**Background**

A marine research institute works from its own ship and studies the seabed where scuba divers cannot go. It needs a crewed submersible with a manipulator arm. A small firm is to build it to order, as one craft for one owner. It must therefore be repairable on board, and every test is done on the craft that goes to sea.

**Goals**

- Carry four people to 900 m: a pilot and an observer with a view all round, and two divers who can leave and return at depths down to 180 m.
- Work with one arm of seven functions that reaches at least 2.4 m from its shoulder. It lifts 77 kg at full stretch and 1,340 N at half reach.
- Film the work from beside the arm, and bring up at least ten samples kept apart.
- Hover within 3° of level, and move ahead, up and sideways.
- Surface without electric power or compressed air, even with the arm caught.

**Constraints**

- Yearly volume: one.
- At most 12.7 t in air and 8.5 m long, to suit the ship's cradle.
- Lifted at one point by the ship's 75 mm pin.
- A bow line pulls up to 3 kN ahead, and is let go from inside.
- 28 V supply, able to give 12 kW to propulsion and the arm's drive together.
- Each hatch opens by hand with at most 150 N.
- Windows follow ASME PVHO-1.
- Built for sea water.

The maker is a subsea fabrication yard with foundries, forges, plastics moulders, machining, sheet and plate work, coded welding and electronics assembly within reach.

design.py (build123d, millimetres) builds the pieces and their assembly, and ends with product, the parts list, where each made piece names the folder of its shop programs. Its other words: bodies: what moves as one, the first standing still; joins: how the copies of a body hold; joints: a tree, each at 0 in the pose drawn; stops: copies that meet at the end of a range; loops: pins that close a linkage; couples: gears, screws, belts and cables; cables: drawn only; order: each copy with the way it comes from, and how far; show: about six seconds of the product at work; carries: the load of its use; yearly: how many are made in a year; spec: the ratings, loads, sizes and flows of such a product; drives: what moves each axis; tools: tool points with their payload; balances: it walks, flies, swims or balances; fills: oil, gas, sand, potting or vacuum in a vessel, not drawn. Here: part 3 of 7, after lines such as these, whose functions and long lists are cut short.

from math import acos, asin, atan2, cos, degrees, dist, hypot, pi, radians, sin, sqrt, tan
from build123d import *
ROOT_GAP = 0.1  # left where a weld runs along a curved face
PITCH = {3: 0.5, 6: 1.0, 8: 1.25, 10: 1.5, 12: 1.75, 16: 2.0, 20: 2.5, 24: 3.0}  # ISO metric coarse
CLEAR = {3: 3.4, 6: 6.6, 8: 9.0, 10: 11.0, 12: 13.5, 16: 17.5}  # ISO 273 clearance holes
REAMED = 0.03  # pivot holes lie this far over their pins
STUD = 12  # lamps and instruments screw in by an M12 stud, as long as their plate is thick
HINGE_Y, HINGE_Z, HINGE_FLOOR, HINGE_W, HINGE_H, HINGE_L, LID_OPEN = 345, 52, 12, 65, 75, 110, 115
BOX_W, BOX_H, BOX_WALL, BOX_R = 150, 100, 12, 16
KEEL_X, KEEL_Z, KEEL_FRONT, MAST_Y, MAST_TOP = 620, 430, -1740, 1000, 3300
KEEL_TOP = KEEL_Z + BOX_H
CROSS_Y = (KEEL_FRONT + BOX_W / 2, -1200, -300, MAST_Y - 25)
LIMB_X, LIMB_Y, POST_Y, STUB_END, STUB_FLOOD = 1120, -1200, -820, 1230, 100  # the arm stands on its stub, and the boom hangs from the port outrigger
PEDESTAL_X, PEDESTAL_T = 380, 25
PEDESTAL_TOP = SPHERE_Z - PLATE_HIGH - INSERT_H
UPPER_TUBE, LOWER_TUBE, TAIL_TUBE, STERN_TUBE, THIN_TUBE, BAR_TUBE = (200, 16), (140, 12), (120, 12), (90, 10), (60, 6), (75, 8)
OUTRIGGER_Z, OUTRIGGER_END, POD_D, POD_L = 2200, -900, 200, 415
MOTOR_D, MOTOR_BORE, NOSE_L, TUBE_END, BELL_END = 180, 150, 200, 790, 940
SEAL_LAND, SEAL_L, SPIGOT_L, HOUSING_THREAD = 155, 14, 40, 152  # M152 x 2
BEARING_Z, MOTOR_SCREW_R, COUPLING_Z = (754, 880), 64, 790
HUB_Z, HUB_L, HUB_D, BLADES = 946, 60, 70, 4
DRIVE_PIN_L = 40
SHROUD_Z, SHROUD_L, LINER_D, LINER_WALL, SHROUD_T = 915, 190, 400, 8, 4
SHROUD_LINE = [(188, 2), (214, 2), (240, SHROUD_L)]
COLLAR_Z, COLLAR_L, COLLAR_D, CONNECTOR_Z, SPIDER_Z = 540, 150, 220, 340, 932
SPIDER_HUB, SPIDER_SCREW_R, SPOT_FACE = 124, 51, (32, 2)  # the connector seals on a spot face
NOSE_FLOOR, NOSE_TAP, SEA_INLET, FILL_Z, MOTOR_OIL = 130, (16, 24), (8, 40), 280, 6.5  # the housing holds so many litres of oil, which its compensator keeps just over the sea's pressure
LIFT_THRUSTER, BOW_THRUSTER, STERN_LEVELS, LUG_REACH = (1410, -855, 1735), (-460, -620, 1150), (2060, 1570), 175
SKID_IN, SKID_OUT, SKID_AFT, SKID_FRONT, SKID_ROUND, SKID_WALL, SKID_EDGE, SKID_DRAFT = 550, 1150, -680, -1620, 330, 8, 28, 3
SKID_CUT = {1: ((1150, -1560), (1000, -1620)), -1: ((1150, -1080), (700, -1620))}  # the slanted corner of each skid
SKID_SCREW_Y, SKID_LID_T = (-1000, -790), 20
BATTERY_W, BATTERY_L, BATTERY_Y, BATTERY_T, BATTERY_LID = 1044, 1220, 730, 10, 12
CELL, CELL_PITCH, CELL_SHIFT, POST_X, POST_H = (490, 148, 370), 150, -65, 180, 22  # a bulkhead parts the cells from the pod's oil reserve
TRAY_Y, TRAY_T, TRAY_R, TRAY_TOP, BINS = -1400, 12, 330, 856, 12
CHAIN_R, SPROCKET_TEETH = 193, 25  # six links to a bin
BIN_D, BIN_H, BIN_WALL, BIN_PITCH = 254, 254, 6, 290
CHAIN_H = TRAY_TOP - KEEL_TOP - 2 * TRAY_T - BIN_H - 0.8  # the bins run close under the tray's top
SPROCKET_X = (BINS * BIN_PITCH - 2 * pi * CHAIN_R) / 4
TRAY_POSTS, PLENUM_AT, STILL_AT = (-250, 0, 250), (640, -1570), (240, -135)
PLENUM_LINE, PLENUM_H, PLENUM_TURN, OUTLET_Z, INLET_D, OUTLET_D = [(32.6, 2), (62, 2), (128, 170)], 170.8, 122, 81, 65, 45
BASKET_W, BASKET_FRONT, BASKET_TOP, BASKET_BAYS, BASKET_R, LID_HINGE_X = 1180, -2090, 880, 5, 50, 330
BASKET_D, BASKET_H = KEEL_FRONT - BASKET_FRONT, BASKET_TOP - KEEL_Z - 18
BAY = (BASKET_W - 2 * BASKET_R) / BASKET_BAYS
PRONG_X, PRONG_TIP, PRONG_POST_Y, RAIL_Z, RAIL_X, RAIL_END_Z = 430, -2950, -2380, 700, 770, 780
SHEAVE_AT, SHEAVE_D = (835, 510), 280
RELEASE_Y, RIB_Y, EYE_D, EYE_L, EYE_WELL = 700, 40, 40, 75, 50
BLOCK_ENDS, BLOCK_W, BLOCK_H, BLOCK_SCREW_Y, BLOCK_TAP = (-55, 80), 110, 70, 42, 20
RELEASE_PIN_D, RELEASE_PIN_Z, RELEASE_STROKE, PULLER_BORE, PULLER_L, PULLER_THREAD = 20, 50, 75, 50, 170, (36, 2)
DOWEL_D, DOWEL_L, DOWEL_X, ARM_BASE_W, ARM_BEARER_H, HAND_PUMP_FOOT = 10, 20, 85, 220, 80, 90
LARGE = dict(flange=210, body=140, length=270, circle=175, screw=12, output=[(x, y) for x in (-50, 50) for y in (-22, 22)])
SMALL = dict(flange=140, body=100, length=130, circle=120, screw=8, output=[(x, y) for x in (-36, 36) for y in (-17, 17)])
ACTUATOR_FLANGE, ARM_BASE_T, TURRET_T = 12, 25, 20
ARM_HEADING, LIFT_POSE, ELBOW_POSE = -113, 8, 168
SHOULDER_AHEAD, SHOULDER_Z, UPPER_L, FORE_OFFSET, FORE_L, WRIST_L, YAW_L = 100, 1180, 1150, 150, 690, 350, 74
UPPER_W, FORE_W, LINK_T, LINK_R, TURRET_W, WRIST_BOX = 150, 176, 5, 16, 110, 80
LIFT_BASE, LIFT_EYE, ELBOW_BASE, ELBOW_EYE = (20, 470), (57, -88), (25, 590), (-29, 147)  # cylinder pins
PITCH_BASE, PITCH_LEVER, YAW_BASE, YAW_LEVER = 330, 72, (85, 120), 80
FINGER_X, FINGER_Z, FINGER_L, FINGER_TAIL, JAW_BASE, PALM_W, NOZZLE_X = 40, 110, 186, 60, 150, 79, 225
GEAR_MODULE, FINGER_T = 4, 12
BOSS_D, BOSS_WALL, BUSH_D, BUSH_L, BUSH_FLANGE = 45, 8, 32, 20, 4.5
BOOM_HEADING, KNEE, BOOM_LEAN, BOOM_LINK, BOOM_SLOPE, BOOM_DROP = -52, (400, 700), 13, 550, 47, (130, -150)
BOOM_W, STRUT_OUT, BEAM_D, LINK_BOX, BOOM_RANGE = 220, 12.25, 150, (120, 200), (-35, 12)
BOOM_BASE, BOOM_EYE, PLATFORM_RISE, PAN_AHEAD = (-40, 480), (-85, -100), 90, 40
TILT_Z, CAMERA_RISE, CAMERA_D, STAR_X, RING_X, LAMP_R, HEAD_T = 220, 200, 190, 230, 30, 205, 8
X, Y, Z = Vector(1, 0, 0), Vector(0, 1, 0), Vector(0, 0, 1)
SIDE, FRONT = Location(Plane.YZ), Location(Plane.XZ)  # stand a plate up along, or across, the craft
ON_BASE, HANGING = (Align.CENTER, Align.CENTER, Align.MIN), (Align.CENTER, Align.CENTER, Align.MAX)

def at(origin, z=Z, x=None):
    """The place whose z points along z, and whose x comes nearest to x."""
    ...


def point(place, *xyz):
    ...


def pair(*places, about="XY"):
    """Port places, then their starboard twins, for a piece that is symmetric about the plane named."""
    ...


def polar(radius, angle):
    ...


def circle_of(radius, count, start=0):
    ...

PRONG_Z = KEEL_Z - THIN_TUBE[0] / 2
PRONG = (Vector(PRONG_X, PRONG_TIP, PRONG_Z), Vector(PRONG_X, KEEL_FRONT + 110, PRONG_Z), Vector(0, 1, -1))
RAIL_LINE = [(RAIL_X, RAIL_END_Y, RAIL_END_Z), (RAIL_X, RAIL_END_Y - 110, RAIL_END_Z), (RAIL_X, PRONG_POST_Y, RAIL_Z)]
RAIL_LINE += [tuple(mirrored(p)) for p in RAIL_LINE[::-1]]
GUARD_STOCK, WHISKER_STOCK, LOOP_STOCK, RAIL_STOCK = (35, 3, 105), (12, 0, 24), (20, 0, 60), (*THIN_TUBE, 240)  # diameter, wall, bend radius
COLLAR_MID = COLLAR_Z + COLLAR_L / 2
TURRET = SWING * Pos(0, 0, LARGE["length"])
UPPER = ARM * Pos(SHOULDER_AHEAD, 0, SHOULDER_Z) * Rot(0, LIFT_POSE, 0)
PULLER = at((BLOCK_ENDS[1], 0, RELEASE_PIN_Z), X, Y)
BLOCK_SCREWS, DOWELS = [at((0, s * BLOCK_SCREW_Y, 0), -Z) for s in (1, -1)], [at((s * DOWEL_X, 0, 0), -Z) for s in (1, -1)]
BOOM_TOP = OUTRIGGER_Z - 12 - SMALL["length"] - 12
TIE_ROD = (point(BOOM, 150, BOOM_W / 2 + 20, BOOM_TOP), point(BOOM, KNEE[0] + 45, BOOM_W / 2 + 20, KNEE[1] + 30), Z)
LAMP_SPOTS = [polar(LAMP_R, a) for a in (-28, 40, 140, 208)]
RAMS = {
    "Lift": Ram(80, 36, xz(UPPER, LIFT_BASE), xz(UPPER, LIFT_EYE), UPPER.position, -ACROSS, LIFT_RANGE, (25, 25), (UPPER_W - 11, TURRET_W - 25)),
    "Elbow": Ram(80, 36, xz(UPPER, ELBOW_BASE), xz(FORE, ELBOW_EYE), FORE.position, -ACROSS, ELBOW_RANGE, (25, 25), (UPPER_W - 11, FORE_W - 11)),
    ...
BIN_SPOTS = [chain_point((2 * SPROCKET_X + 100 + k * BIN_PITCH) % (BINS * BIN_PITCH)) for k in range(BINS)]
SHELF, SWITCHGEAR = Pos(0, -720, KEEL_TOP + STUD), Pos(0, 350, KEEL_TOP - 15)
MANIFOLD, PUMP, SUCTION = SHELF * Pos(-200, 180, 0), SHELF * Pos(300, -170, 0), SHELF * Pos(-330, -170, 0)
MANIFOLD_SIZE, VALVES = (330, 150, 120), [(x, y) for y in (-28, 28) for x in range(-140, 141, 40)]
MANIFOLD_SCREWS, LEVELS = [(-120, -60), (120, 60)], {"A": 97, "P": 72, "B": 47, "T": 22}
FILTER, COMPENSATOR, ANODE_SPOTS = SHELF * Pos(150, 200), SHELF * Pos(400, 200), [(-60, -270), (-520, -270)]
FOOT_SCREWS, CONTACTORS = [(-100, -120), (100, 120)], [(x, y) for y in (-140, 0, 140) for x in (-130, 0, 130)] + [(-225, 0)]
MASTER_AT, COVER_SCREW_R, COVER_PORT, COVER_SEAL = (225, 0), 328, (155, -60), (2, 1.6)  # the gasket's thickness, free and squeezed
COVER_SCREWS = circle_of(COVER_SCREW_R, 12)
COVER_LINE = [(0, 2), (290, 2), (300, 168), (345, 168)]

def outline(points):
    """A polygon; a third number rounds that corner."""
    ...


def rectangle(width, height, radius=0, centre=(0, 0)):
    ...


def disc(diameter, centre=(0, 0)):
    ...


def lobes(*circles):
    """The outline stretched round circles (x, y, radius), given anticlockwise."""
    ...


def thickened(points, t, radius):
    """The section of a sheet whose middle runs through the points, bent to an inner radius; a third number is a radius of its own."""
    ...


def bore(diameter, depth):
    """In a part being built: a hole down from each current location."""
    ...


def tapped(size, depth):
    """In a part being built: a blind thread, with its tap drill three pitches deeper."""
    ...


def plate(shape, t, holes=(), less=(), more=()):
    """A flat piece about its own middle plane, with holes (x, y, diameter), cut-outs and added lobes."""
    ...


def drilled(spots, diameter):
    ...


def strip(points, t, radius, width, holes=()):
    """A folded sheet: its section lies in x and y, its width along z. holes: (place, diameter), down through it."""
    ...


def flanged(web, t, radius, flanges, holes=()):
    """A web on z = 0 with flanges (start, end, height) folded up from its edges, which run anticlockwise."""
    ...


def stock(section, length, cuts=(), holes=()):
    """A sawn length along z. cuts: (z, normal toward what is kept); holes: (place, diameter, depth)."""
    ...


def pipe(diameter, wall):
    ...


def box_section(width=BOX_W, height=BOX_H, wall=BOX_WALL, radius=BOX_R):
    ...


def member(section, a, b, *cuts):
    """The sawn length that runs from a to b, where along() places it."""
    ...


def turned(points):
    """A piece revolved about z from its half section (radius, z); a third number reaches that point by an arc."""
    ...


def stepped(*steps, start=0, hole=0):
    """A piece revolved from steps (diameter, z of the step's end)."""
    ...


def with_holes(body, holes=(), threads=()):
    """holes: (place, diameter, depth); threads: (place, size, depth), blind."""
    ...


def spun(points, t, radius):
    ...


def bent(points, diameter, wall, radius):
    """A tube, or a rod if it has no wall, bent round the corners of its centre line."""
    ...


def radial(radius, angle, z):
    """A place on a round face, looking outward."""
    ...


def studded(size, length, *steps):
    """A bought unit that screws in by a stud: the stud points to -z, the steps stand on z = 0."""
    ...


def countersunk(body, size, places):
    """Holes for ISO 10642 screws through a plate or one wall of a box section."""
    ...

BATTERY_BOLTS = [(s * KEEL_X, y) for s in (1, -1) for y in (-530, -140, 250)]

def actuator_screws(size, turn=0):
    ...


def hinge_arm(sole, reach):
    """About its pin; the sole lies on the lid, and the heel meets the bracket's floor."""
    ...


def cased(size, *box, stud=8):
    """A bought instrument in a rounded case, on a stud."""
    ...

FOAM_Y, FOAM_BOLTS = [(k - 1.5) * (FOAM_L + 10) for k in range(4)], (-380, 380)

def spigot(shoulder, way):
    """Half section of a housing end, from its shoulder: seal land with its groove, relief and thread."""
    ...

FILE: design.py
def make_motor_tube():
    r, thread = MOTOR_D / 2, HOUSING_THREAD / 2
    mouth = [(SEAL_LAND / 2 + 1, 0), (SEAL_LAND / 2, 2), (SEAL_LAND / 2, SEAL_L), (thread, SEAL_L), (thread, SPIGOT_L + 4), (MOTOR_BORE / 2, SPIGOT_L + 4)]
    body = turned([(r, NOSE_L), (r, TUBE_END), *((x, TUBE_END - z) for x, z in mouth), *((x, NOSE_L + z) for x, z in mouth[::-1])])
    return with_holes(body, [*((radial(r, 0, CONNECTOR_Z), *size) for size in (SPOT_FACE, (16, 20))), (radial(r, 0, FILL_Z), 12, 20)])


MOTOR_FACE = TUBE_END - SPIGOT_L


def make_thruster_bell():
    """Seats for two open 6205 bearings and the shaft seal, which only parts the oil from the sea."""
    r, stop = MOTOR_D / 2, BEARING_Z[1] + 15
    body = turned([*spigot(TUBE_END, -1)[::-1], (r, TUBE_END), (r, TUBE_END + 25), (SPIDER_HUB / 2, SPIDER_Z - 6), (40, SPIDER_Z - 6), (40, BELL_END), (23.5, BELL_END),
                   (23.5, BELL_END - 7), (14, BELL_END - 7), (14, BELL_END - 15), (22, BELL_END - 15), (22, stop), (25.99, stop), (25.99, MOTOR_FACE + 1), (27, MOTOR_FACE)])
    return with_holes(body, threads=[*((at((*p, MOTOR_FACE), -Z), 6, 13) for p in circle_of(MOTOR_SCREW_R, 3)), *((Pos(*p, SPIDER_Z - 6), 6, 11) for p in circle_of(SPIDER_SCREW_R, 3))])


def make_motor_case():
    """Its pilot stops the inner bearing, with 0.2 mm of end float. The oil passes through it to the bearings and the shaft seal."""
    body = turned([(0, 420), (55, 420), (55, MOTOR_FACE - 10), (73, MOTOR_FACE - 10), (73, MOTOR_FACE), (25.95, MOTOR_FACE), (25.95, BEARING_Z[0] - 0.2), (22, BEARING_Z[0] - 0.2),
                   (22, MOTOR_FACE), (7.05, MOTOR_FACE), (7.05, 700), (40.5, 700), (40.5, 450), (0, 450)])
    oil_ways = [way for a in (60, 240) for way in ((radial(55, a, 702), 10, 44), (Pos(*polar(16, a), MOTOR_FACE), 10, 50))]
    return with_holes(body, [*((Pos(*p, MOTOR_FACE), CLEAR[6], 10) for p in circle_of(MOTOR_SCREW_R, 3)), *oil_ways])


def make_motor_rotor():
    return with_holes(stepped((80, 699.9), (14, COUPLING_Z + 10), start=450.1), [(radial(7, 0, COUPLING_Z), 6, 14)])


def make_propeller_shaft():
    """Socketed for the motor's shaft; cross pins carry the torque in and out."""
    low, hub_end, socket = BEARING_Z[0] - 2, HUB_Z + HUB_L, 7 + REAMED / 2
    body = turned([(socket, low), (12, low), (12.5, low + 0.5), (12.5, BEARING_Z[0] + 15), (15, BEARING_Z[0] + 15), (15, BEARING_Z[1]), (12.5, BEARING_Z[1]),
                   (12.5, HUB_Z - 1), (12, HUB_Z), (10, HUB_Z), (10, hub_end - 1), (6.6, hub_end - 1), (6.6, hub_end + 2), (8, hub_end + 2), (8, hub_end + 21),
                   (7, hub_end + 22), (0, hub_end + 22), (0, COUPLING_Z + 16), (socket, COUPLING_Z + 16)])
    return with_holes(body, [(radial(15, 0, COUPLING_Z), 5.97, 30), (radial(15, 0, HUB_Z + 6), 5.97, 30)])


def make_propeller():
    """Four blades of 260 mm pitch, which take 16 N m and push 500 N at 550 rpm; a slot in the hub takes the drive pin."""
    with BuildPart() as blade:
        for r, chord, t in ((28, 62, 14), (80, 100, 10), (135, 128, 7), (180, 104, 5)):
            with BuildSketch(Plane.YZ.offset(r)):
                Ellipse(chord / 2, t / 2, rotation=degrees(atan2(260, 2 * pi * max(r, 45))))
        loft()
    with BuildPart() as part:
        Cylinder(HUB_D / 2, HUB_L)
        with PolarLocations(0, BLADES):
            add(blade.part)
        Cylinder(10.15, HUB_L, mode=Mode.SUBTRACT)
        with Locations((0, 0, -HUB_L / 2)):
            Box(DRIVE_PIN_L + 2, 6.3, 9.5, align=ON_BASE, mode=Mode.SUBTRACT)
    return part.part


def make_shroud():
    return spun(SHROUD_LINE, SHROUD_T, 8)


def make_shroud_liner():
    return stock(pipe(LINER_D, LINER_WALL), SHROUD_L - SHROUD_T)


def make_shroud_spider():
    reach = LINER_D / 2 - LINER_WALL - ROOT_GAP
    spokes = [Rot(0, 0, 72 * k) * rectangle(reach - 58, 14, centre=(reach / 2 + 29, 0)) for k in range(5)]
    return plate(disc(SPIDER_HUB), 12, [(0, 0, 80.3), *drilled(circle_of(SPIDER_SCREW_R, 3), CLEAR[6])], more=spokes)


COLLAR_SCREWS = (135, 225)


def make_thruster_collar():
    r = COLLAR_D / 2
    body = stepped((COLLAR_D, COLLAR_L), hole=MOTOR_D + 0.1)
    return with_holes(body, [*((radial(r, a, COLLAR_L / 2), 50, 30) for a in (90, 180, 270)), *((radial(r, a, COLLAR_L / 2), 12, 25) for a in COLLAR_SCREWS)])


def make_connector():
    return studded(16, 12, (28, 14), (22, 55))


def make_stern_lug():
    return plate(outline([(COLLAR_D / 2, -75), (LUG_REACH, -75, 8), (LUG_REACH, 75, 8), (COLLAR_D / 2, 75)]), 12, [(LUG_REACH, 0, STERN_TUBE[0] + 2 * ROOT_GAP)])


def make_outrigger_lug():
    reach, drop = LIFT_THRUSTER[0] - LIMB_X - BOX_H / 2, LIFT_THRUSTER[2] + COLLAR_MID - OUTRIGGER_Z
    return plate(outline([(COLLAR_D / 2, -70), (reach, 15 - drop), (reach, BOX_W - 15 - drop), (COLLAR_D / 2, 70)]), 12)


def make_bow_lug():
    reach = PEDESTAL_TOP - PEDESTAL_T - BOW_THRUSTER[2]
    return plate(outline([(COLLAR_D / 2, -65), (reach, -75), (reach, 75), (COLLAR_D / 2, 65)]), 12)


# ---------------------------------------------------------------- skids, battery pod and services
def skid_form(side, skin):
    """The skid's smooth body, out to the given depth under its outer face. Its walls open upward, past the rim."""
    e, slope, top = SKID_EDGE, tan(radians(SKID_DRAFT)), KEEL_Z + 100
    (x0, y0), (x1, y1) = SKID_CUT[side]
    aft, front = SKID_AFT - e, SKID_FRONT + e
    profile = outline([(front - 100 * slope, top), (front + (KEEL_Z - e) * slope, e, SKID_ROUND - e), (aft - 200, e), (aft - 200 * slope, 230), (aft + 100 * slope, top)])
    walls = [((SKID_IN, 0, KEEL_Z), (1, 0, slope)), ((SKID_OUT, 0, KEEL_Z), (-1, 0, slope)), ((SKID_OUT - 10, 0, 250), (-1, 0, 0.9)),
             ((x0, y0, KEEL_Z), Vector(y1 - y0, x0 - x1).normalized() + (0, 0, 2 * slope))]
    with BuildPart() as part:
        with BuildSketch(Plane.YZ.offset(SKID_IN - 100)):
            add(profile)
        extrude(amount=SKID_OUT - SKID_IN + 200)
        for origin, normal in walls:
            split(bisect_by=Plane(origin, z_dir=normal).offset(e))
        offset(amount=e - skin, kind=Kind.ARC)
        if side < 0:
            mirror(about=Plane.YZ, mode=Mode.REPLACE)
    return part.part


SKID_SCREWS = [at((x - s * 10 * tan(radians(SKID_DRAFT)), y, KEEL_Z - 10), (s, 0, -tan(radians(SKID_DRAFT)))) for x, s in ((SKID_OUT, 1), (SKID_IN, -1)) for y in SKID_SCREW_Y]


def skid(side):
    outside, inside = skid_form(side, 0), skid_form(side, SKID_WALL)
    with BuildPart() as part:
        add(outside)
        add(inside, mode=Mode.SUBTRACT)
        split(bisect_by=Plane.XY.offset(KEEL_Z - 1), keep=Keep.BOTTOM)
        with Locations(*pair(*SKID_SCREWS, about="XZ")[:: side][:4]):
            bore(CLEAR[8], SKID_WALL + 1)
    return part.part


def make_port_skid():
    return skid(1)


def make_starboard_skid():
    return skid(-1)


def skid_foam(side):
    """Syntactic foam, bonded in the skid, which it backs against the seabed"""
    with BuildPart() as part:
        add(skid_form(side, SKID_WALL + ROOT_GAP))
        split(bisect_by=Plane.XY.offset(KEEL_Z - SKID_LID_T - 1), keep=Keep.BOTTOM)
    return part.part


def skid_lid(side):
    """Fills the skid's mouth, and is tapped in its edge for the skid's screws."""
    inset = SKID_WALL + SKID_LID_T * tan(radians(SKID_DRAFT)) + 0.2
    (x0, y0), (x1, y1) = SKID_CUT[side]
    corners = [(SKID_IN + inset, SKID_FRONT + 14, 30), (x1 - 8, y1 + 14), (SKID_OUT - inset, y0 + 14, 25), (SKID_OUT - inset, SKID_AFT - 11, 30), (SKID_IN + inset, SKID_AFT - 11, 30)]
    places = [Pos(0, 0, SKID_LID_T / 2 - KEEL_Z) * p * Pos(0, 0, -SKID_WALL) for p in SKID_SCREWS]
    with BuildPart() as part:
        add(with_holes(plate(outline(corners), SKID_LID_T), threads=[(p, 8, 18) for p in places]))
        if side < 0:
            mirror(about=Plane.YZ, mode=Mode.REPLACE)
    return part.part


def make_port_skid_lid():
    return skid_lid(1)


def make_starboard_skid_lid():
    return skid_lid(-1)


BELLY_W, KEEL_FOAM_AT = 2 * SKID_IN - 70, at((0, CROSS_Y[2] + 6, 220), Y)


def make_belly_plate():
    """The rounded nose between the skids."""
    bolts = [(SIDE.inverse() * KEEL_FOAM_AT * Pos(x, 0), 12) for x in FOAM_BOLTS]
    return strip([(SKID_FRONT + 10, KEEL_Z), (SKID_FRONT + 10, 6, SKID_ROUND - 12), (CROSS_Y[2], 6), (CROSS_Y[2], KEEL_Z)], 12, 25, BELLY_W, bolts)


def make_belly_foam():
    """Carries the bow's weight under water"""
    front, aft, low, top = SKID_FRONT + 16 + ROOT_GAP, CROSS_Y[2] - 6 - ROOT_GAP, 12 + ROOT_GAP, KEEL_Z - SKID_LID_T - 2
    return plate(outline([(front, top), (front, low, SKID_ROUND - 12), (aft, low, 26), (aft, top)]), BELLY_W)


def make_stub_fairing():
    """Wraps the ends of the port deck stubs."""
    x, front = STUB_END + 3, LIMB_Y - BOX_W / 2 - 3
    return strip([(960, front - 12), (x, front - 12), (x, POST_Y + 110)], 6, 10, 170)


def make_bow_plate():
    return strip([(BASKET_FRONT + 30, KEEL_Z), (BASKET_FRONT + 30, 290), (KEEL_FRONT + 40, 170), (KEEL_FRONT + 40, KEEL_Z)], 12, 25, 2 * PRONG_X - 80)


BATTERY_SEAL = (3, 2.4)  # the gasket's thickness, free and squeezed
BATTERY_RIM, BATTERY_OUTLETS = KEEL_Z - BATTERY_LID - BATTERY_SEAL[1], [(x, 135) for x in (-45, 45)]
BATTERY_END_Y, LEDGE_W, LEDGE_T, LEDGE_PITCH = (BATTERY_L - BATTERY_T) / 2 - 4, 30, 12, 140
LEDGE_Y, LEDGE_X = BATTERY_END_Y - (BATTERY_T + LEDGE_W) / 2, [(k - 3.5) * LEDGE_PITCH for k in range(8)]
LEDGE_SCREWS, RIM_SCREWS = [(x, s * LEDGE_Y) for s in (1, -1) for x in LEDGE_X], [(s * KEEL_X, y) for s in (1, -1) for y in (-400, -270, 110, 390, 530)]
BLADDER_AT, POD_ANODES = (0, 535), [(x, 535) for x in (-300, 300)]
POD_EYES, BOX_BLADDER_AT = [(s * KEEL_X, RELEASE_Y - BATTERY_Y) for s in (1, -1)], (410, 255)
BOX_SPOTS = [(-45, 222), (45, 222), (135, 222), (-135, 222), (135, -222), (45, -222), (-45, -222), (-135, -222)]


def make_battery_box():
    """The pod is the craft's drop weight: its bolts hold only its lid, and it hangs by the two eyes that are screwed through its rim."""
    h, w, rim = BATTERY_T / 2, (BATTERY_W - BATTERY_T) / 2, KEEL_X + BOX_W / 2
    line = [(-rim, BATTERY_RIM - h), (-w, BATTERY_RIM - h), (-w, h), (w, h), (w, BATTERY_RIM - h), (rim, BATTERY_RIM - h)]
    return strip(line, BATTERY_T, 20, BATTERY_L, [(at((x, BATTERY_RIM, -y), Y), CLEAR[size]) for size, spots in ((8, RIM_SCREWS), (12, BATTERY_BOLTS), (16, POD_EYES)) for x, y in spots])


def make_battery_end():
    """Its ears follow the bend of the rim, so that the gasket lies on an unbroken edge."""
    w, bend = BATTERY_W / 2 - BATTERY_T - ROOT_GAP, 20 + BATTERY_T
    side = [(w, BATTERY_T, 21), (w, BATTERY_RIM - bend), (w + 14, BATTERY_RIM - bend), (w + 14, BATTERY_RIM)]
    shape = outline([*side, *((-p[0], *p[1:]) for p in side[::-1])])
    return plate(shape, BATTERY_T, drilled([(s * (w + ROOT_GAP + bend), BATTERY_RIM - bend) for s in (1, -1)], 2 * (bend + ROOT_GAP)))


def make_battery_ledge():
    """Inside each end of the pod, it takes the screws that draw the lid down on the gasket there"""
    length = BATTERY_W - 2 * BATTERY_T
    return stock(rectangle(LEDGE_W, LEDGE_T), length, holes=[(at((0, LEDGE_T / 2, length / 2 + x), Y), 8, LEDGE_T) for x in LEDGE_X])


def make_battery_rib():
    """One on each side of an eye carries the wall's load out to the rim"""
    wall, rim, top = BATTERY_W / 2, KEEL_X + 50, BATTERY_RIM - BATTERY_T
    return plate(outline([(wall, 50), (wall + 20, 50), (rim, top - 30), (rim, top), (wall + 25, top), (wall, top - 25)]), BATTERY_T)

def make_battery_gasket():
    holes = [*drilled(RIM_SCREWS + LEDGE_SCREWS, CLEAR[8]), *drilled(BATTERY_BOLTS, CLEAR[12]), *drilled(POD_EYES, CLEAR[16])]
    return plate(rectangle(2 * KEEL_X + BOX_W, BATTERY_L, 15), BATTERY_SEAL[0], holes, less=[rectangle(BATTERY_W + 50, 2 * LEDGE_Y - LEDGE_W, 20)])


def make_battery_lid():
    """The keels' dowels stand loosely in it."""
    dowels = drilled([(x, y + s * DOWEL_X) for x, y in POD_EYES for s in (1, -1)], DOWEL_D + 1.5)
    holes = [*drilled(BATTERY_BOLTS, 12), *drilled(POD_EYES, CLEAR[16]), *dowels, *drilled(BATTERY_OUTLETS, 24), *drilled([BLADDER_AT, *POD_ANODES], STUD),
             *drilled(RIM_SCREWS, 8), *drilled(LEDGE_SCREWS, CLEAR[8])]
    return plate(rectangle(2 * KEEL_X + BOX_W, BATTERY_L, 15), BATTERY_LID, holes)


def make_pod_socket():
    """It has no locking sleeve, and slides out of its plug as the pod falls."""
    return studded(24, 26, (44, 40), (18, 70))


def make_pod_plug():
    mouth = BOX_H - 41
    return with_holes(studded(24, 26, (44, mouth)), [(Pos(0, 0, mouth), 18.1, 32)])


def make_plug_bracket():
    """Holds the pod's two plugs on the frame"""
    return plate(rectangle(170, 125, 15, (0, BATTERY_OUTLETS[0][1] + 27)), STUD, drilled(BATTERY_OUTLETS, 24))


def make_cell():
    with BuildPart() as part:
        Box(*CELL, align=ON_BASE)
        with Locations(*((x, 0, CELL[2] + POST_H) for x in (-POST_X, POST_X))):
            Cylinder(14, POST_H, align=HANGING)
            bore(8, 12)
    return part.part


FUSE_X = CELL[0] / 2 + 2 - POST_X


def make_main_fuse():
    """It links the two rows of cells, post to post."""
    with BuildPart() as part:
        Box(2 * FUSE_X + 26, 25, 3, align=ON_BASE)
        Box(70, 36, 16)
        with Locations(*((s * FUSE_X, 0, 3) for s in (1, -1))):
            bore(CLEAR[8], 3)
    return part.part


def make_oil_bladder():
    """Keeps the oil in the pod at the sea's pressure"""
    return studded(STUD, STUD, (60, 12), (260, 32), (245, 180), (260, 200))


def make_box_bladder():
    """The switchgear box has its own, so that no hose ties the pod to the frame."""
    return studded(STUD, STUD, (200, 15), (185, 115), (200, 130))


def make_anode():
    return studded(STUD, STUD, (100, 35), (80, 45))


BOX_SCREWS, BOX_L = [(s * (KEEL_X - BOX_W / 2 - 15), y) for s in (1, -1) for y in (-300, 300)], 720


def make_switchgear_rail():
    return stock(rectangle(30, 15), BOX_L, holes=[(at((0, 7.5, BOX_L / 2 + y), Y), 10, 15) for _, y in BOX_SCREWS[:2]])


def make_switchgear_base():
    """It hangs under two rails, so that the whole box comes out downward."""
    holes = [*drilled(BOX_SCREWS, CLEAR[10]), *drilled([*CONTACTORS, MASTER_AT], 10), *drilled(COVER_SCREWS, 8), *drilled(BOX_SPOTS, 24), (*BOX_BLADDER_AT, STUD)]
    return plate(rectangle(2 * KEEL_X - BOX_W - 6, BOX_L, 20), 12, holes)


def make_cover_gasket():
    return plate(disc(690), COVER_SEAL[0], [(0, 0, 620), *drilled(COVER_SCREWS, CLEAR[8])])


def make_switchgear_cover():
    """Holds the oil round the contactors"""
    return with_holes(spun(COVER_LINE, 4, 8), [(Pos(*COVER_PORT, 4), 10.25, 4), *((Pos(*p, 170), CLEAR[8], 4) for p in COVER_SCREWS)])


def make_contactor():
    return cased(10, 70, 110, 95, stud=12)


def make_hydraulic_shelf():
    own = SHELF.inverse()
    spots = [*(point(own * unit, *p) for unit in (PUMP, SUCTION) for p in FOOT_SCREWS), *(point(own * MANIFOLD, *p) for p in MANIFOLD_SCREWS)]
    studs = [*(tuple((own * unit).position)[:2] for unit in (FILTER, COMPENSATOR)), *ANODE_SPOTS]
    return plate(rectangle(2 * KEEL_X + BOX_W, 660, 20), STUD, [*((p.X, p.Y, 10) for p in spots), *drilled(studs, STUD)])


def manifold_port(k, way):
    """The mouth of valve k's port A or B, in the manifold's side."""
    x, y = VALVES[k]
    return at((x, MANIFOLD_SIZE[1] / 2 * (1 if y > 0 else -1), LEVELS[way]), (0, y, 0))


def manifold_end(end, row, way):
    """The mouth of a row's pressure gallery P or return gallery T."""
    return at((end * MANIFOLD_SIZE[0] / 2, row * VALVES[-1][1], LEVELS[way]), end * X)


# Mouth, thread, its length, and the depth of the drilling
MANIFOLD_WAYS = [*((manifold_end(end, row, way), 24, 15, MANIFOLD_SIZE[0] / 2) for end in (1, -1) for row in (1, -1) for way in "PT"),
                 *((Pos(*p, MANIFOLD_SIZE[2]), 20, 14, MANIFOLD_SIZE[2] - LEVELS["T"]) for p in VALVES),
                 *((manifold_port(k, way), 12, 12, MANIFOLD_SIZE[1] / 2 - abs(p[1])) for k, p in enumerate(VALVES) for way in "AB")]


def make_manifold():
    """Two rows of eight four-way cavities. Each crosses its row's galleries P and T, and has its own ports A and B in the side."""
    length, width, height = MANIFOLD_SIZE
    with BuildPart() as part:
        Box(length, width, height, align=ON_BASE)
        for mouth, size, thread, depth in MANIFOLD_WAYS:
            with Locations(mouth):
                bore(size, thread)
                bore(size - PITCH[size], depth)
        with Locations(*((*p, height) for p in MANIFOLD_SCREWS)):
            bore(CLEAR[10], height)
    return part.part


def make_valve():
    """Three lands part the four ways; two coils stand on top."""
    return stepped((17.4, -79), (12, -66), (17.4, -60), (12, -36), (17.4, -30), (12, -14), (20, 0), (27, 10), (36, 100), start=-86)


def make_gallery_valve():
    return studded(24, 14, (32, 60))


def footed(diameter, length):
    """A bought motor and pump lying along x on its foot."""
    with BuildPart() as part:
        Box(240, 275, 14, align=ON_BASE)
        with Locations(Pos(0, 0, diameter / 2 + 6) * Rot(0, 90, 0)):
            Cylinder(diameter / 2, length)
            Cylinder(45, length + 140)
        with Locations(*FOOT_SCREWS):
            Hole(CLEAR[10] / 2)
    return part.part


def make_filter():
    return studded(STUD, STUD, (110, 50), (95, 240))


def make_compensator():
    return studded(STUD, STUD, (170, 20), (150, 330), (170, 350))


# ---------------------------------------------------------------- emergency releases
RELEASE_HOLE, PISTON = RELEASE_PIN_D + 0.25, (15, 35)


def make_release_block():
    """It slides in at the beam's open end, bears on the wall round the eye, and carries the pin on both sides of it."""
    (far, near), (size, pitch) = BLOCK_ENDS, PULLER_THREAD
    with BuildPart() as part:
        with Locations(((far + near) / 2, 0, BOX_WALL)):
            Box(near - far, BLOCK_W, BLOCK_H, align=ON_BASE)
        with Locations((0, 0, BOX_WALL + BLOCK_H)):
            bore(EYE_WELL, BLOCK_H)
        with Locations(PULLER):
            bore(RELEASE_HOLE, near - far)
            bore(size, BLOCK_TAP)
            bore(size - pitch, BLOCK_TAP + 3 * pitch)
        with Locations(*(Pos(0, 0, BOX_WALL) * p for p in BLOCK_SCREWS)):
            tapped(10, BLOCK_TAP)
    return part.part


def make_release_eye():
    """Its tapered nose and its play in the well let it tip out whichever way its load pulls."""
    r = EYE_D / 2
    body = turned([(0, 0), (r, 0), (r, EYE_L - 14), (r - 7, EYE_L), (0, EYE_L)])
    return with_holes(body, [(radial(r, 0, RELEASE_PIN_Z), RELEASE_HOLE, EYE_D)], [(at((0, 0, 0), -Z), 16, 24)])


def make_release_cylinder():
    rod, r, back = RELEASE_PIN_D / 2 + 0.05, PULLER_BORE / 2, PISTON[1] + RELEASE_STROKE
    return turned([(rod, -18), (PULLER_THREAD[0] / 2, -18), (PULLER_THREAD[0] / 2, 0), (r + 7.5, 0), (r + 7.5, PULLER_L), (rod, PULLER_L), (rod, back), (r, back), (r, PISTON[0]), (rod, PISTON[0])])


def make_release_pin():
    """The rod runs out at both ends, so the sea's pressure does not move it; its spring holds it through the eye."""
    r, piston, tip = RELEASE_PIN_D / 2, PULLER_BORE / 2 - 0.05, BLOCK_ENDS[0] - BLOCK_ENDS[1] + 6
    return turned([(0, tip), (r - 3, tip), (r, tip + 5), (r, PISTON[0]), (piston, PISTON[0]), (piston, PISTON[1]), (r, PISTON[1]), (r, PULLER_L + 10), (0, PULLER_L + 10)])


def make_release_pump():
    """Reservoir, upright lever, and the selector's knob on its front. It shares the screws of the console's foot."""
    with BuildPart() as part:
        Box(2 * HAND_PUMP_FOOT + 24, 44, 6, align=ON_BASE)
        Box(130, 44, 130, align=ON_BASE)
        Cylinder(8, 330, align=ON_BASE)
        with Locations(at((35, -22, 90), -Y)):
            Cylinder(18, 20, align=ON_BASE)
        with Locations(*((s * HAND_PUMP_FOOT, 0, 6) for s in (1, -1))):
            bore(CLEAR[6], 6)
    return part.part


CUTTER_MID, CUTTER_REACH = 203, 110


def make_hose_cutter():
    """A gate on a stalk; the ram at its side drives a blade across the hoses in it."""
    stalk, gate = studded(STUD, STUD, (30, CUTTER_MID - 80)), plate(rectangle(60, 180, 10), 36, less=[rectangle(26, 144, 5)])
    with BuildPart() as part:
        add(stalk)
        add(Pos(0, 0, CUTTER_MID) * FRONT * gate)
        with Locations(at((CUTTER_REACH, 0, CUTTER_MID), X)):
            Cylinder(32, CUTTER_REACH - 25, align=HANGING)
    return part.part


# ---------------------------------------------------------------- bin tray, basket and guard
def racetrack(radius):
    return lobes((-SPROCKET_X, 0, radius), (SPROCKET_X, 0, radius))


def make_tray_floor():
    return plate(racetrack(TRAY_R), TRAY_T, [(SPROCKET_X, 0, 10), (-SPROCKET_X, 0, 8)])


def make_tray_top():
    holes = [*((x, 0, CLEAR[12]) for x in TRAY_POSTS), (-SPROCKET_X, 0, 45), (PLENUM_AT[0], PLENUM_AT[1] - TRAY_Y, 200), (*STILL_AT, STUD),
             *((x - SPROCKET_X, y, 8) for x, y in actuator_screws(SMALL))]
    return plate(racetrack(TRAY_R), TRAY_T, holes)


TRAY_POST_H = TRAY_TOP - KEEL_TOP - 2 * TRAY_T


def make_tray_post():
    return with_holes(stock(disc(50), TRAY_POST_H), threads=[(Pos(0, 0, TRAY_POST_H), 12, 24)])


def sprocket(**middle):
    pockets = drilled(circle_of(CHAIN_R - 2, SPROCKET_TEETH), 16)
    return plate(disc(2 * CHAIN_R - 10.1), 12, [*pockets, *drilled(circle_of(105, 6), 80), *middle.get("holes", ())], less=middle.get("less", ()))


def make_drive_sprocket():
    return sprocket(less=[rectangle(20.2, 20.2)])


def make_idler_sprocket():
    return sprocket(holes=[(0, 0, 25 + REAMED)])


def make_idler_axle():
    return stepped((24.97, 12.8), (45, 19), hole=CLEAR[10])


def make_conveyor_shaft():
    """Its foot turns on the head of a screw in the tray's floor."""
    return stock(rectangle(20, 20), TRAY_TOP - KEEL_TOP - TRAY_T + 59, holes=[(at((0, 0, 0), -Z), 13.25, 14)])


def make_bin_chain():
    """The chain, with a cup for each bin."""
    outside, inside = racetrack(CHAIN_R + 5), racetrack(CHAIN_R - 5)
    with BuildPart() as part:
        extrude(outside, amount=CHAIN_H - 4)
        extrude(inside, amount=CHAIN_H - 4, mode=Mode.SUBTRACT)
        with Locations(*((*p, CHAIN_H - 4) for p in BIN_SPOTS)):
            Cylinder(BIN_D / 2 + 3, 12, align=ON_BASE)
        with Locations(*((*p, CHAIN_H + 8) for p in BIN_SPOTS)):
            bore(BIN_D + 1.5, 8)
    return part.part


def make_bin_base():
    return plate(disc(BIN_D), BIN_WALL)


def make_bin_tube():
    return stock(pipe(BIN_D, BIN_WALL), BIN_H - BIN_WALL)


def make_plenum():
    """The arm's hose lets its catch down the inlet into the bin; the pump draws the water off at the side."""
    return with_holes(spun(PLENUM_LINE, 4, 8), [(radial(115, 0, OUTLET_Z), OUTLET_D + 0.25, 50)])


def make_plenum_inlet():
    return stock(pipe(INLET_D, 3), 195)


def make_plenum_outlet():
    return stock(pipe(OUTLET_D, 3), 60)


HOSE_LEVELS, HOSE_RACKS, HOSE_Y = (90, 200), (-250, 150), -1130


def make_hose_rack():
    return plate(outline([(-60, 0), (60, 0), (60, 265, 50), (-60, 265, 50)]), 8, [(0, z, 84) for z in HOSE_LEVELS])


def make_still_camera():
    """In its ribbed housing, lying along y on a stalk."""
    body = turned([(0, -170), (70, -170), (70, -60), *((r, z + dz) for z in (-60, -10, 40) for r, dz in ((108, 0), (108, 32), (98, 32), (98, 50))),
                   (115, 90), (115, 160), (82, 160), (82, 135), (0, 135)])
    with BuildPart() as part:
        add(studded(STUD, STUD, (60, 95)))
        add(Pos(0, 0, 175) * Rot(90, 0, 0) * body)
    return part.part


def basket_plan(inset=0):
    w, d, r = BASKET_W / 2 - inset, BASKET_D / 2 - inset, BASKET_R - inset
    return outline([(-w, -d, r), (w, -d, r), (w, d), (-w, d)])


def make_basket_floor():
    return plate(basket_plan(), 6, drilled([(x, y) for x in range(-480, 481, 120) for y in (-80, 0, 80)], 30))


def make_basket_rim():
    return plate(basket_plan(), 12, less=[basket_plan(30)])


def make_basket_back():
    return plate(rectangle(BASKET_W, BASKET_H), 4)


def make_basket_bar():
    return stock(rectangle(50, 6), BASKET_H)


def make_basket_corner():
    r = BASKET_R - 3
    return strip([(-25, -r), (r, -r, r - 3), (r, 60)], 6, 0, BASKET_H)


def make_basket_mesh():
    across, up = 54, 30
    spots = [(across * (k - 1.5 + row % 2 / 2), up * (row - 12.5) / 2 * 1.04) for row in range(26) for k in range(4 - row % 2)]
    with BuildPart() as part:
        with BuildSketch():
            Rectangle(BAY - 1, BASKET_H)
            with Locations(*spots):
                Polygon((-22, 0), (0, -12), (22, 0), (0, 12), mode=Mode.SUBTRACT)
        extrude(amount=1.5, both=True)
    return part.part


def make_basket_lid():
    notches = [rectangle(HINGE_W + 6, 70, centre=(x, -BASKET_D / 2)) for x in (LID_HINGE_X, -LID_HINGE_X)]
    w, d = BASKET_W / 2, BASKET_D / 2
    return plate(outline([(-w, 32 - d, 20), (w, 32 - d, 20), (w, d, 10), (-w, d, 10)]), 4, less=notches)


def make_lid_arm():
    return hinge_arm(4, 230)


def make_prong():
    return member(pipe(*THIN_TUBE), *PRONG)


def make_prong_post():
    """Coped to the prong below and to the rail above."""
    span, r = RAIL_Z - PRONG_Z, THIN_TUBE[0] / 2 + ROOT_GAP
    with BuildPart() as part:
        add(Pos(0, 0, 8) * stock(pipe(55, 5), span - 16))
        Cylinder(r, 100, rotation=(90, 0, 0), mode=Mode.SUBTRACT)
        with Locations((0, 0, span)):
            Cylinder(r, 100, rotation=(0, 90, 0), mode=Mode.SUBTRACT)
    return part.part


def make_guard_rail():
    return bent(RAIL_LINE, *RAIL_STOCK)


def make_rail_bracket():
    x = BASKET_W / 2 + 2
    return plate(outline([(x, KEEL_Z), (SHEAVE_AT[0] + 45, KEEL_Z + 20, 30), (RAIL_X + 50, RAIL_END_Z + 45, 30), (x, RAIL_END_Z + 45, 20)]), 12, [(*SHEAVE_AT, STUD)])


def make_sheave():
    return studded(STUD, STUD, (60, 10), (SHEAVE_D, 18), (SHEAVE_D - 30, 44), (SHEAVE_D, 52), (90, 75))


# ---------------------------------------------------------------- actuators and cylinders
def actuator_case(size):
    """A flanged rotary unit that stands on z = 0; its own bearings hold the output."""
    f, r, top = size["flange"] / 2, size["body"] / 2, size["length"] - 16
    body = turned([(0, 0), (f, 0), (f, ACTUATOR_FLANGE), (r, ACTUATOR_FLANGE), (r, top), (r - 19.95, top), (r - 19.95, top - 30), (r - 14, top - 30), (r - 14, top - 50), (0, top - 50)])
    return with_holes(body, [(Pos(*p, ACTUATOR_FLANGE), CLEAR[size["screw"]], ACTUATOR_FLANGE) for p in actuator_screws(size)])


def actuator_output(size):
    r, top = size["body"] / 2, size["length"]
    body = stepped((2 * r - 29, top - 46.1), (2 * r - 40, top - 15.5), (2 * r, top), start=top - 65.9)
    return with_holes(body, [(Pos(*p, top), size["screw"], 15.5) for p in size["output"]])


def make_conveyor_case():
    f, r = SMALL["flange"] / 2, SMALL["body"] / 2
    body = turned([(20.05, 0), (f, 0), (f, ACTUATOR_FLANGE), (r, ACTUATOR_FLANGE), (r, 110), (0, 110), (0, 80), (30, 80), (30, 20), (20.05, 20)])
    return with_holes(body, [(Pos(*p, ACTUATOR_FLANGE), CLEAR[8], ACTUATOR_FLANGE) for p in actuator_screws(SMALL)])


def make_conveyor_rotor():
    with BuildPart() as part:
        add(stepped((40, 20.1), (59, 79.9)))
        Box(20.1, 20.1, 60.2, align=ON_BASE, mode=Mode.SUBTRACT)
    return part.part


def cross_tube(pin, width):
    """In a part being built: a cylinder's eye about y, with its bush."""
    Cylinder(pin, width, rotation=(90, 0, 0))
    Cylinder(pin / 2 + 0.03, width, rotation=(90, 0, 0), mode=Mode.SUBTRACT)


def ram_barrel(ram):
    pin, floor = ram.pins[0], ram.pins[0] + 12
    ceiling = floor + ram.stroke + 22
    head, r = ram.closed - ram.pins[1] - 12, ram.bore / 2
    body = turned([(0, 0.7 * pin), (r, 0.7 * pin), (r + 5, pin), (r + 5, head - 4), (r + 1, head), (ram.rod / 2 + 0.05, head), (ram.rod / 2 + 0.05, ceiling), (r, ceiling), (r, floor), (0, floor)])
    with BuildPart() as part:
        add(body)
        cross_tube(pin, ram.widths[0])
    return part.part


def ram_rod(ram):
    back = ram.pins[0] + 12 - ram.closed
    with BuildPart() as part:
        add(stepped((ram.bore - 0.1, back + 22), (ram.rod, -0.7 * ram.pins[1]), start=back))
        cross_tube(ram.pins[1], ram.widths[1])
    return part.part


# ---------------------------------------------------------------- arm
BIG_HOLE, SMALL_HOLE, BOSS_HOLE = 25 + REAMED, 16 + REAMED, BOSS_D + 0.25
TURRET_BOSS_L, ELBOW_BOSS_L = (w - 2 * LINK_T - 2 * BUSH_FLANGE - 1 for w in (UPPER_W, FORE_W))


def make_arm_base():
    """Only its release eye holds it down; the stub's two dowels take the swing's torque."""
    holes = [*drilled(actuator_screws(LARGE, ARM_HEADING), 12), *((s * DOWEL_X, 0, DOWEL_D + 0.25) for s in (1, -1))]
    return countersunk(plate(rectangle(ARM_BASE_W, ARM_BASE_W, 40), ARM_BASE_T, holes), 16, [Pos(0, 0, ARM_BASE_T / 2)])


def make_turret_disc():
    return plate(disc(170), TURRET_T, drilled(LARGE["output"], CLEAR[12]))


def make_turret_cheek():
    shoulder, eye = ((p.X, p.Z) for p in (point(TURRET.inverse(), *v) for v in (UPPER.position, RAMS["Lift"].eye)))
    column = outline([(-62, TURRET_T), (62, TURRET_T), eye, shoulder, (shoulder[0] - 46, shoulder[1] + 8)])
    return plate(column, 12, [(*shoulder, BOSS_HOLE), (*eye, BIG_HOLE)], more=[lobes((*shoulder, 47), (*eye, 32))])


def pivot_boss(length):
    seat = [(BOSS_D / 2 - BOSS_WALL, BUSH_L + 1), (BUSH_D / 2, BUSH_L + 1), (BUSH_D / 2, 0.5), (BUSH_D / 2 + 0.5, 0), (BOSS_D / 2, 0)]
    return turned([*seat, *((r, length - z) for r, z in seat[::-1])])


def make_turret_boss():
    return pivot_boss(TURRET_BOSS_L)


def make_elbow_boss():
    return pivot_boss(ELBOW_BOSS_L)


def make_wrist_boss():
    return pivot_boss(WRIST_BOX)


def make_link_boss():
    return pivot_boss(LINK_BOX[1])


def make_pivot_bush():
    """Its flange stands on z = 0, takes the side thrust and is shut in by the fork. The press closes its bore by 0.09 mm, and the sea by 0.07."""
    r, hole = BUSH_D / 2 + 0.045, 12.62
    return turned([(hole, -BUSH_L), (r - 0.5, -BUSH_L), (r, 1 - BUSH_L), (r, 0), (22, 0), (22, BUSH_FLANGE), (hole + 0.5, BUSH_FLANGE), (hole, BUSH_FLANGE - 0.5)])


def link_half(web, edges, width, holes, hand):
    """Half of a box link; the two halves are welded along the middle of the flanges."""
    half = flanged(web, LINK_T, LINK_R, [(a, b, width / 2) for a, b in edges], holes)
    with BuildPart() as part:
        add(half)
        if hand < 0:
            mirror(about=Plane.XY, mode=Mode.REPLACE)
    return part.part


def upper_arm_half(hand):
    front, back = ((129, 215), (68, 555)), ((-50, UPPER_L - 60), (-92, 60))
    web = outline([(-60, -50, 30), (50, -50, 30), (129, 150), *front, (29, 960), (29, UPPER_L - 60), (42, UPPER_L + 42, 36), (-50, UPPER_L + 42, 36), *back])
    return link_half(web, (front, back), UPPER_W, [(0, 0, BIG_HOLE), (*LIFT_BASE, BIG_HOLE), (*ELBOW_BASE, BIG_HOLE), (0, UPPER_L, BOSS_HOLE)], hand)


def make_upper_arm_left():
    return upper_arm_half(1)


def make_upper_arm_right():
    return upper_arm_half(-1)


def forearm_half(hand):
    c = -FORE_OFFSET
    front, brow, back = ((c - 36, FORE_L - 80), (c - 48, 112)), ((c - 48, 106), (c + 30, -48)), ((c + 46, 270), (c + 44, 400))
    web = outline([*front, *brow, (45, -48, 40), (45, 30), (8, 180, 30), *back, (c + 40, FORE_L + 40, 36), (c - 36, FORE_L + 40, 36)])
    return link_half(web, (front, brow, back), FORE_W, drilled([(0, 0), ELBOW_EYE, (c, PITCH_BASE), (c, FORE_L)], BIG_HOLE), hand)


def make_forearm_left():
    return forearm_half(1)


def make_forearm_right():
    return forearm_half(-1)


WRIST_START = 45


def make_wrist_box():
    return stock(box_section(WRIST_BOX, WRIST_BOX, 8, 12), WRIST_L + 36 - WRIST_START, holes=[(at((WRIST_BOX / 2, 0, WRIST_L - WRIST_START), X), BOSS_HOLE, WRIST_BOX)])


def make_pitch_cheek():
    return plate(lobes((0, 0, 34), (PITCH_LEVER, 0, 20), (10, 100, 16), (-10, 100, 16)), 10, [(0, 0, BOSS_HOLE), (PITCH_LEVER, 0, SMALL_HOLE)])


def make_yaw_lug():
    return plate(lobes((*YAW_BASE, 20), (0, YAW_BASE[1] + 50, 20), (0, YAW_BASE[1] - 5, 20)), 10, [(*YAW_BASE, SMALL_HOLE)])


def make_yaw_fork():
    shape = outline([(-38, YAW_L - 12), (-34, -34, 30), (YAW_LEVER + 22, -22, 18), (YAW_LEVER + 22, 20, 18), (38, YAW_L - 12)])
    return plate(shape, 10, [(0, 0, BIG_HOLE), (YAW_LEVER, 0, SMALL_HOLE)])


def make_roll_seat():
    return plate(disc(SMALL["flange"] + 10), 12, drilled(actuator_screws(SMALL), 8))


def make_palm_disc():
    return plate(disc(130), 10, drilled(SMALL["output"], CLEAR[8]))


def make_palm_plate():
    base = FINGER_Z - FINGER_TAIL
    shape = outline([(-50, 10), (NOZZLE_X - 40, 10), (NOZZLE_X - 40, base + 28, 10), (85, base + 35), (FINGER_X + 24, FINGER_Z + 24, 20), (-FINGER_X - 24, FINGER_Z + 24, 20), (-FINGER_X - 24, 30)])
    return plate(shape, 10, drilled([(-FINGER_X, FINGER_Z), (FINGER_X, FINGER_Z), (JAW_BASE, base)], SMALL_HOLE))


def gear_sector(first, count):
    """Involute teeth of the pair that keeps the fingers in step, about +x."""
    m, pitch = GEAR_MODULE, FINGER_X
    base, root, tip = pitch * cos(radians(20)), pitch - 1.25 * m, pitch + m
    involute = lambda r: degrees(tan(acos(base / r)) - acos(base / r))
    half = lambda r: degrees((pi * m / 4 - 0.15) / pitch) + involute(pitch) - involute(max(r, base))
    with BuildSketch() as sketch:
        for k in range(count):
            centre = (first + k) * 180 * m / pitch
            flank = lambda s: [polar(r, centre + s * half(r)) for r in (base, pitch + 0.5, tip)]
            with BuildLine():
                for s in (1, -1):
                    ThreePointArc(*flank(s))
                Line(flank(1)[2], flank(-1)[2])
                Polyline(flank(1)[0], *(polar(root - 1, centre + s * half(root)) for s in (1, -1)), flank(-1)[0])
            make_face()
        Circle(root)
    return sketch.sketch


def finger(first, tail):
    """Toothed at the tip, which meets the other finger on x = FINGER_X."""
    tip, x = FINGER_L, FINGER_X - 0.2
    teeth = [p for k in range(3) for p in ((x - 4 - 11 * k, tip - 14 - 15 * k), (x - 15 - 11 * k, tip - 14 - 15 * k))]
    shape = outline([(-34, 0), (8, 20), (-8, 85, 30), *teeth[::-1], (x, tip - 8), (x, tip), (-12, tip - 14, 40), (-52, 95, 60)])
    more = [gear_sector(first, 5), *([lobes((0, 0, 18), (0, -FINGER_TAIL, 16))] if tail else [])]
    return plate(shape, FINGER_T, [(0, 0, SMALL_HOLE), (-22, 55, 20), (-28, 90, 18), *([(0, -FINGER_TAIL, SMALL_HOLE)] if tail else [])], more=more)


def make_driven_finger():
    return finger(-3, True)


def make_geared_finger():
    return finger(-2.5, False)


def make_finger_spacer():
    return stock(disc(22), PALM_W - 21 - 2 * FINGER_T)


def make_nozzle_holder():
    return plate(lobes((NOZZLE_X, 0, 56), (NOZZLE_X - 85, 25, 15), (NOZZLE_X - 85, -25, 15)), 10, [(NOZZLE_X, 0, 76.3)])


def make_nozzle():
    return stock(pipe(76, 4), 320)


# ---------------------------------------------------------------- camera boom and heads
def make_boom_head():
    return plate(outline([(-70, -135, 20), (175, -150, 20), (175, 150, 20), (-70, 135, 20)]), 12, drilled(SMALL["output"], CLEAR[8]))


def make_boom_post():
    return stock(pipe(*THIN_TUBE), BOOM_TOP - KEEL_TOP - 13)


def make_boom_pivot():
    return turned([(0, 0), (50, 0), (50, 12), (23.6, 12), (23.6, 42), (22, 45), (0, 45)])


def channel(cheek, low, high, back, holes):
    """A channel BOOM_W wide with its web on x = back, from z = low to high; the cheeks are drawn in x and z."""
    w, t, r = (BOOM_W - LINK_T) / 2, LINK_T, 8
    web = thickened([(back - 20, -w), (back - t / 2, -w), (back - t / 2, w), (back - 20, w)], t, r)
    cheeks = plate(outline(cheek), t, holes)
    with BuildPart() as part:
        with BuildSketch(Plane.XY.offset(low)):
            add(web)
        extrude(amount=high - low)
        with Locations(*(Pos(0, s * w, 0) * FRONT for s in (1, -1))):
            add(cheeks)
    return part.part


def make_boom_beam():
    d, edge = BEAM_D / 2, BEAM_D / 2 - LINK_T - 8
    top = lambda x: (BOOM_TOP - KNEE[1] - x * sin(radians(BOOM_LEAN))) / cos(radians(BOOM_LEAN))
    cheek = [(-d, -45, 30), (edge, -45, 30), (edge, 1200), (10, top(10)), (-d, top(-d))]
    return channel(cheek, 200, 1200, d, drilled([(0, 0), BOOM_BASE], BIG_HOLE))


def make_boom_foot():
    return plate(lobes((0, 0, 45), (*BOOM_DROP, 30), (35, 90, 22), (-40, 110, 22)), 12, drilled([(0, 0), BOOM_DROP], BIG_HOLE))


def make_tie_rod():
    return member(disc(16), *TIE_ROD)


def make_boom_link():
    depth, width = LINK_BOX
    return stock(box_section(depth, width, 5, 10), BOOM_LINK + 80, holes=[(at((0, width / 2, z + 40), Y), BOSS_HOLE, width) for z in (0, BOOM_LINK)])


def make_link_lug():
    face = -LINK_BOX[0] / 2
    return plate(outline([(face, -40), (face, 70), (BOOM_EYE[0] - 22, -40), (BOOM_EYE[0] - 22, BOOM_EYE[1] - 20, 18), (face - 3, BOOM_EYE[1] - 20, 18)]), 10, [(*BOOM_EYE, SMALL_HOLE)])


def make_boom_strut():
    return stock(rectangle(45, 25), BOOM_LINK + 56, holes=[(at((0, 12.5, z + 28), Y), BIG_HOLE, 25) for z in (0, BOOM_LINK)])


def make_strut_tie():
    return stock(pipe(35, 3), BOOM_W + 2 * STRUT_OUT)


def make_platform_lug():
    return plate(lobes((*BOOM_DROP, 30), (200, 0, 22), (65, 0, 22)), 12, [(*BOOM_DROP, BIG_HOLE)])


PLATFORM_OWN = Rot(0, -90, 0)  # the channel's x is up, and its z points inboard


def make_platform():
    edge = PLATFORM_RISE - LINK_T - 8
    cheek = [(edge, 50), (-45, 50, 30), (-45, -260, 60), (edge - 25, -400), (edge, -400)]
    return channel(cheek, -400, 50, PLATFORM_RISE, [(0, 0, BIG_HOLE)])


def make_pan_seat():
    return plate(rectangle(150, 150, 20), 12, drilled(actuator_screws(SMALL), 8))


HEAD_SPAN = SMALL["length"] / 2 + HEAD_T / 2


def make_pan_yoke():
    """An angle: its foot lies on the pan unit, its upright carries the tilt unit. The section lies across the head."""
    foot = SMALL["length"] + HEAD_T / 2
    holes = [*((at((y, foot + HEAD_T / 2, x), Y), CLEAR[8]) for x, y in SMALL["output"]),
             *((at((HEAD_T / 2 - HEAD_SPAN, TILT_Z + z, x), X), 8) for x, z in actuator_screws(SMALL))]
    return strip([(50, foot), (-HEAD_SPAN, foot), (-HEAD_SPAN, TILT_Z + 62)], HEAD_T, 12, 124, holes)


CRADLE_Z = 98


def make_tilt_cradle():
    """The side plate leans forward from the tilt axis; the shelf on top carries the camera's two rings."""
    top = CRADLE_Z - HEAD_T - 12
    web = outline([(-120, -75, 15), (50, -75, 15), (STAR_X + 4, top - 20), (STAR_X + 4, top), (RING_X - 40, top), (-70, top, 15)])
    return flanged(web, HEAD_T, 12, [((STAR_X + 4, top), (RING_X - 40, top), 130)], drilled(SMALL["output"], CLEAR[8]))


CAMERA_SCREWS = circle_of(CAMERA_D / 2 + 13, 3, 90)


def camera_ring(holes, more):
    foot = outline([(-50, CRADLE_Z - CAMERA_RISE), (50, CRADLE_Z - CAMERA_RISE), (CAMERA_D / 2, -50), (-CAMERA_D / 2, -50)])
    flat = rectangle(160, 100, centre=(0, CRADLE_Z - CAMERA_RISE - 50))
    return plate(disc(CAMERA_D + 56), STUD, [(0, 0, CAMERA_D - 9.5), *holes], less=[flat], more=[foot, *more])

def make_lamp_star():
    return camera_ring([*drilled(LAMP_SPOTS, STUD), *drilled(CAMERA_SCREWS, 8)], [lobes((0, 0, 45), (*p, 24)) for p in LAMP_SPOTS])


LASER_RISE = 145


def make_camera_ring():
    return camera_ring([(0, LASER_RISE, STUD)], [lobes((0, 0, 60), (0, LASER_RISE, 24))])
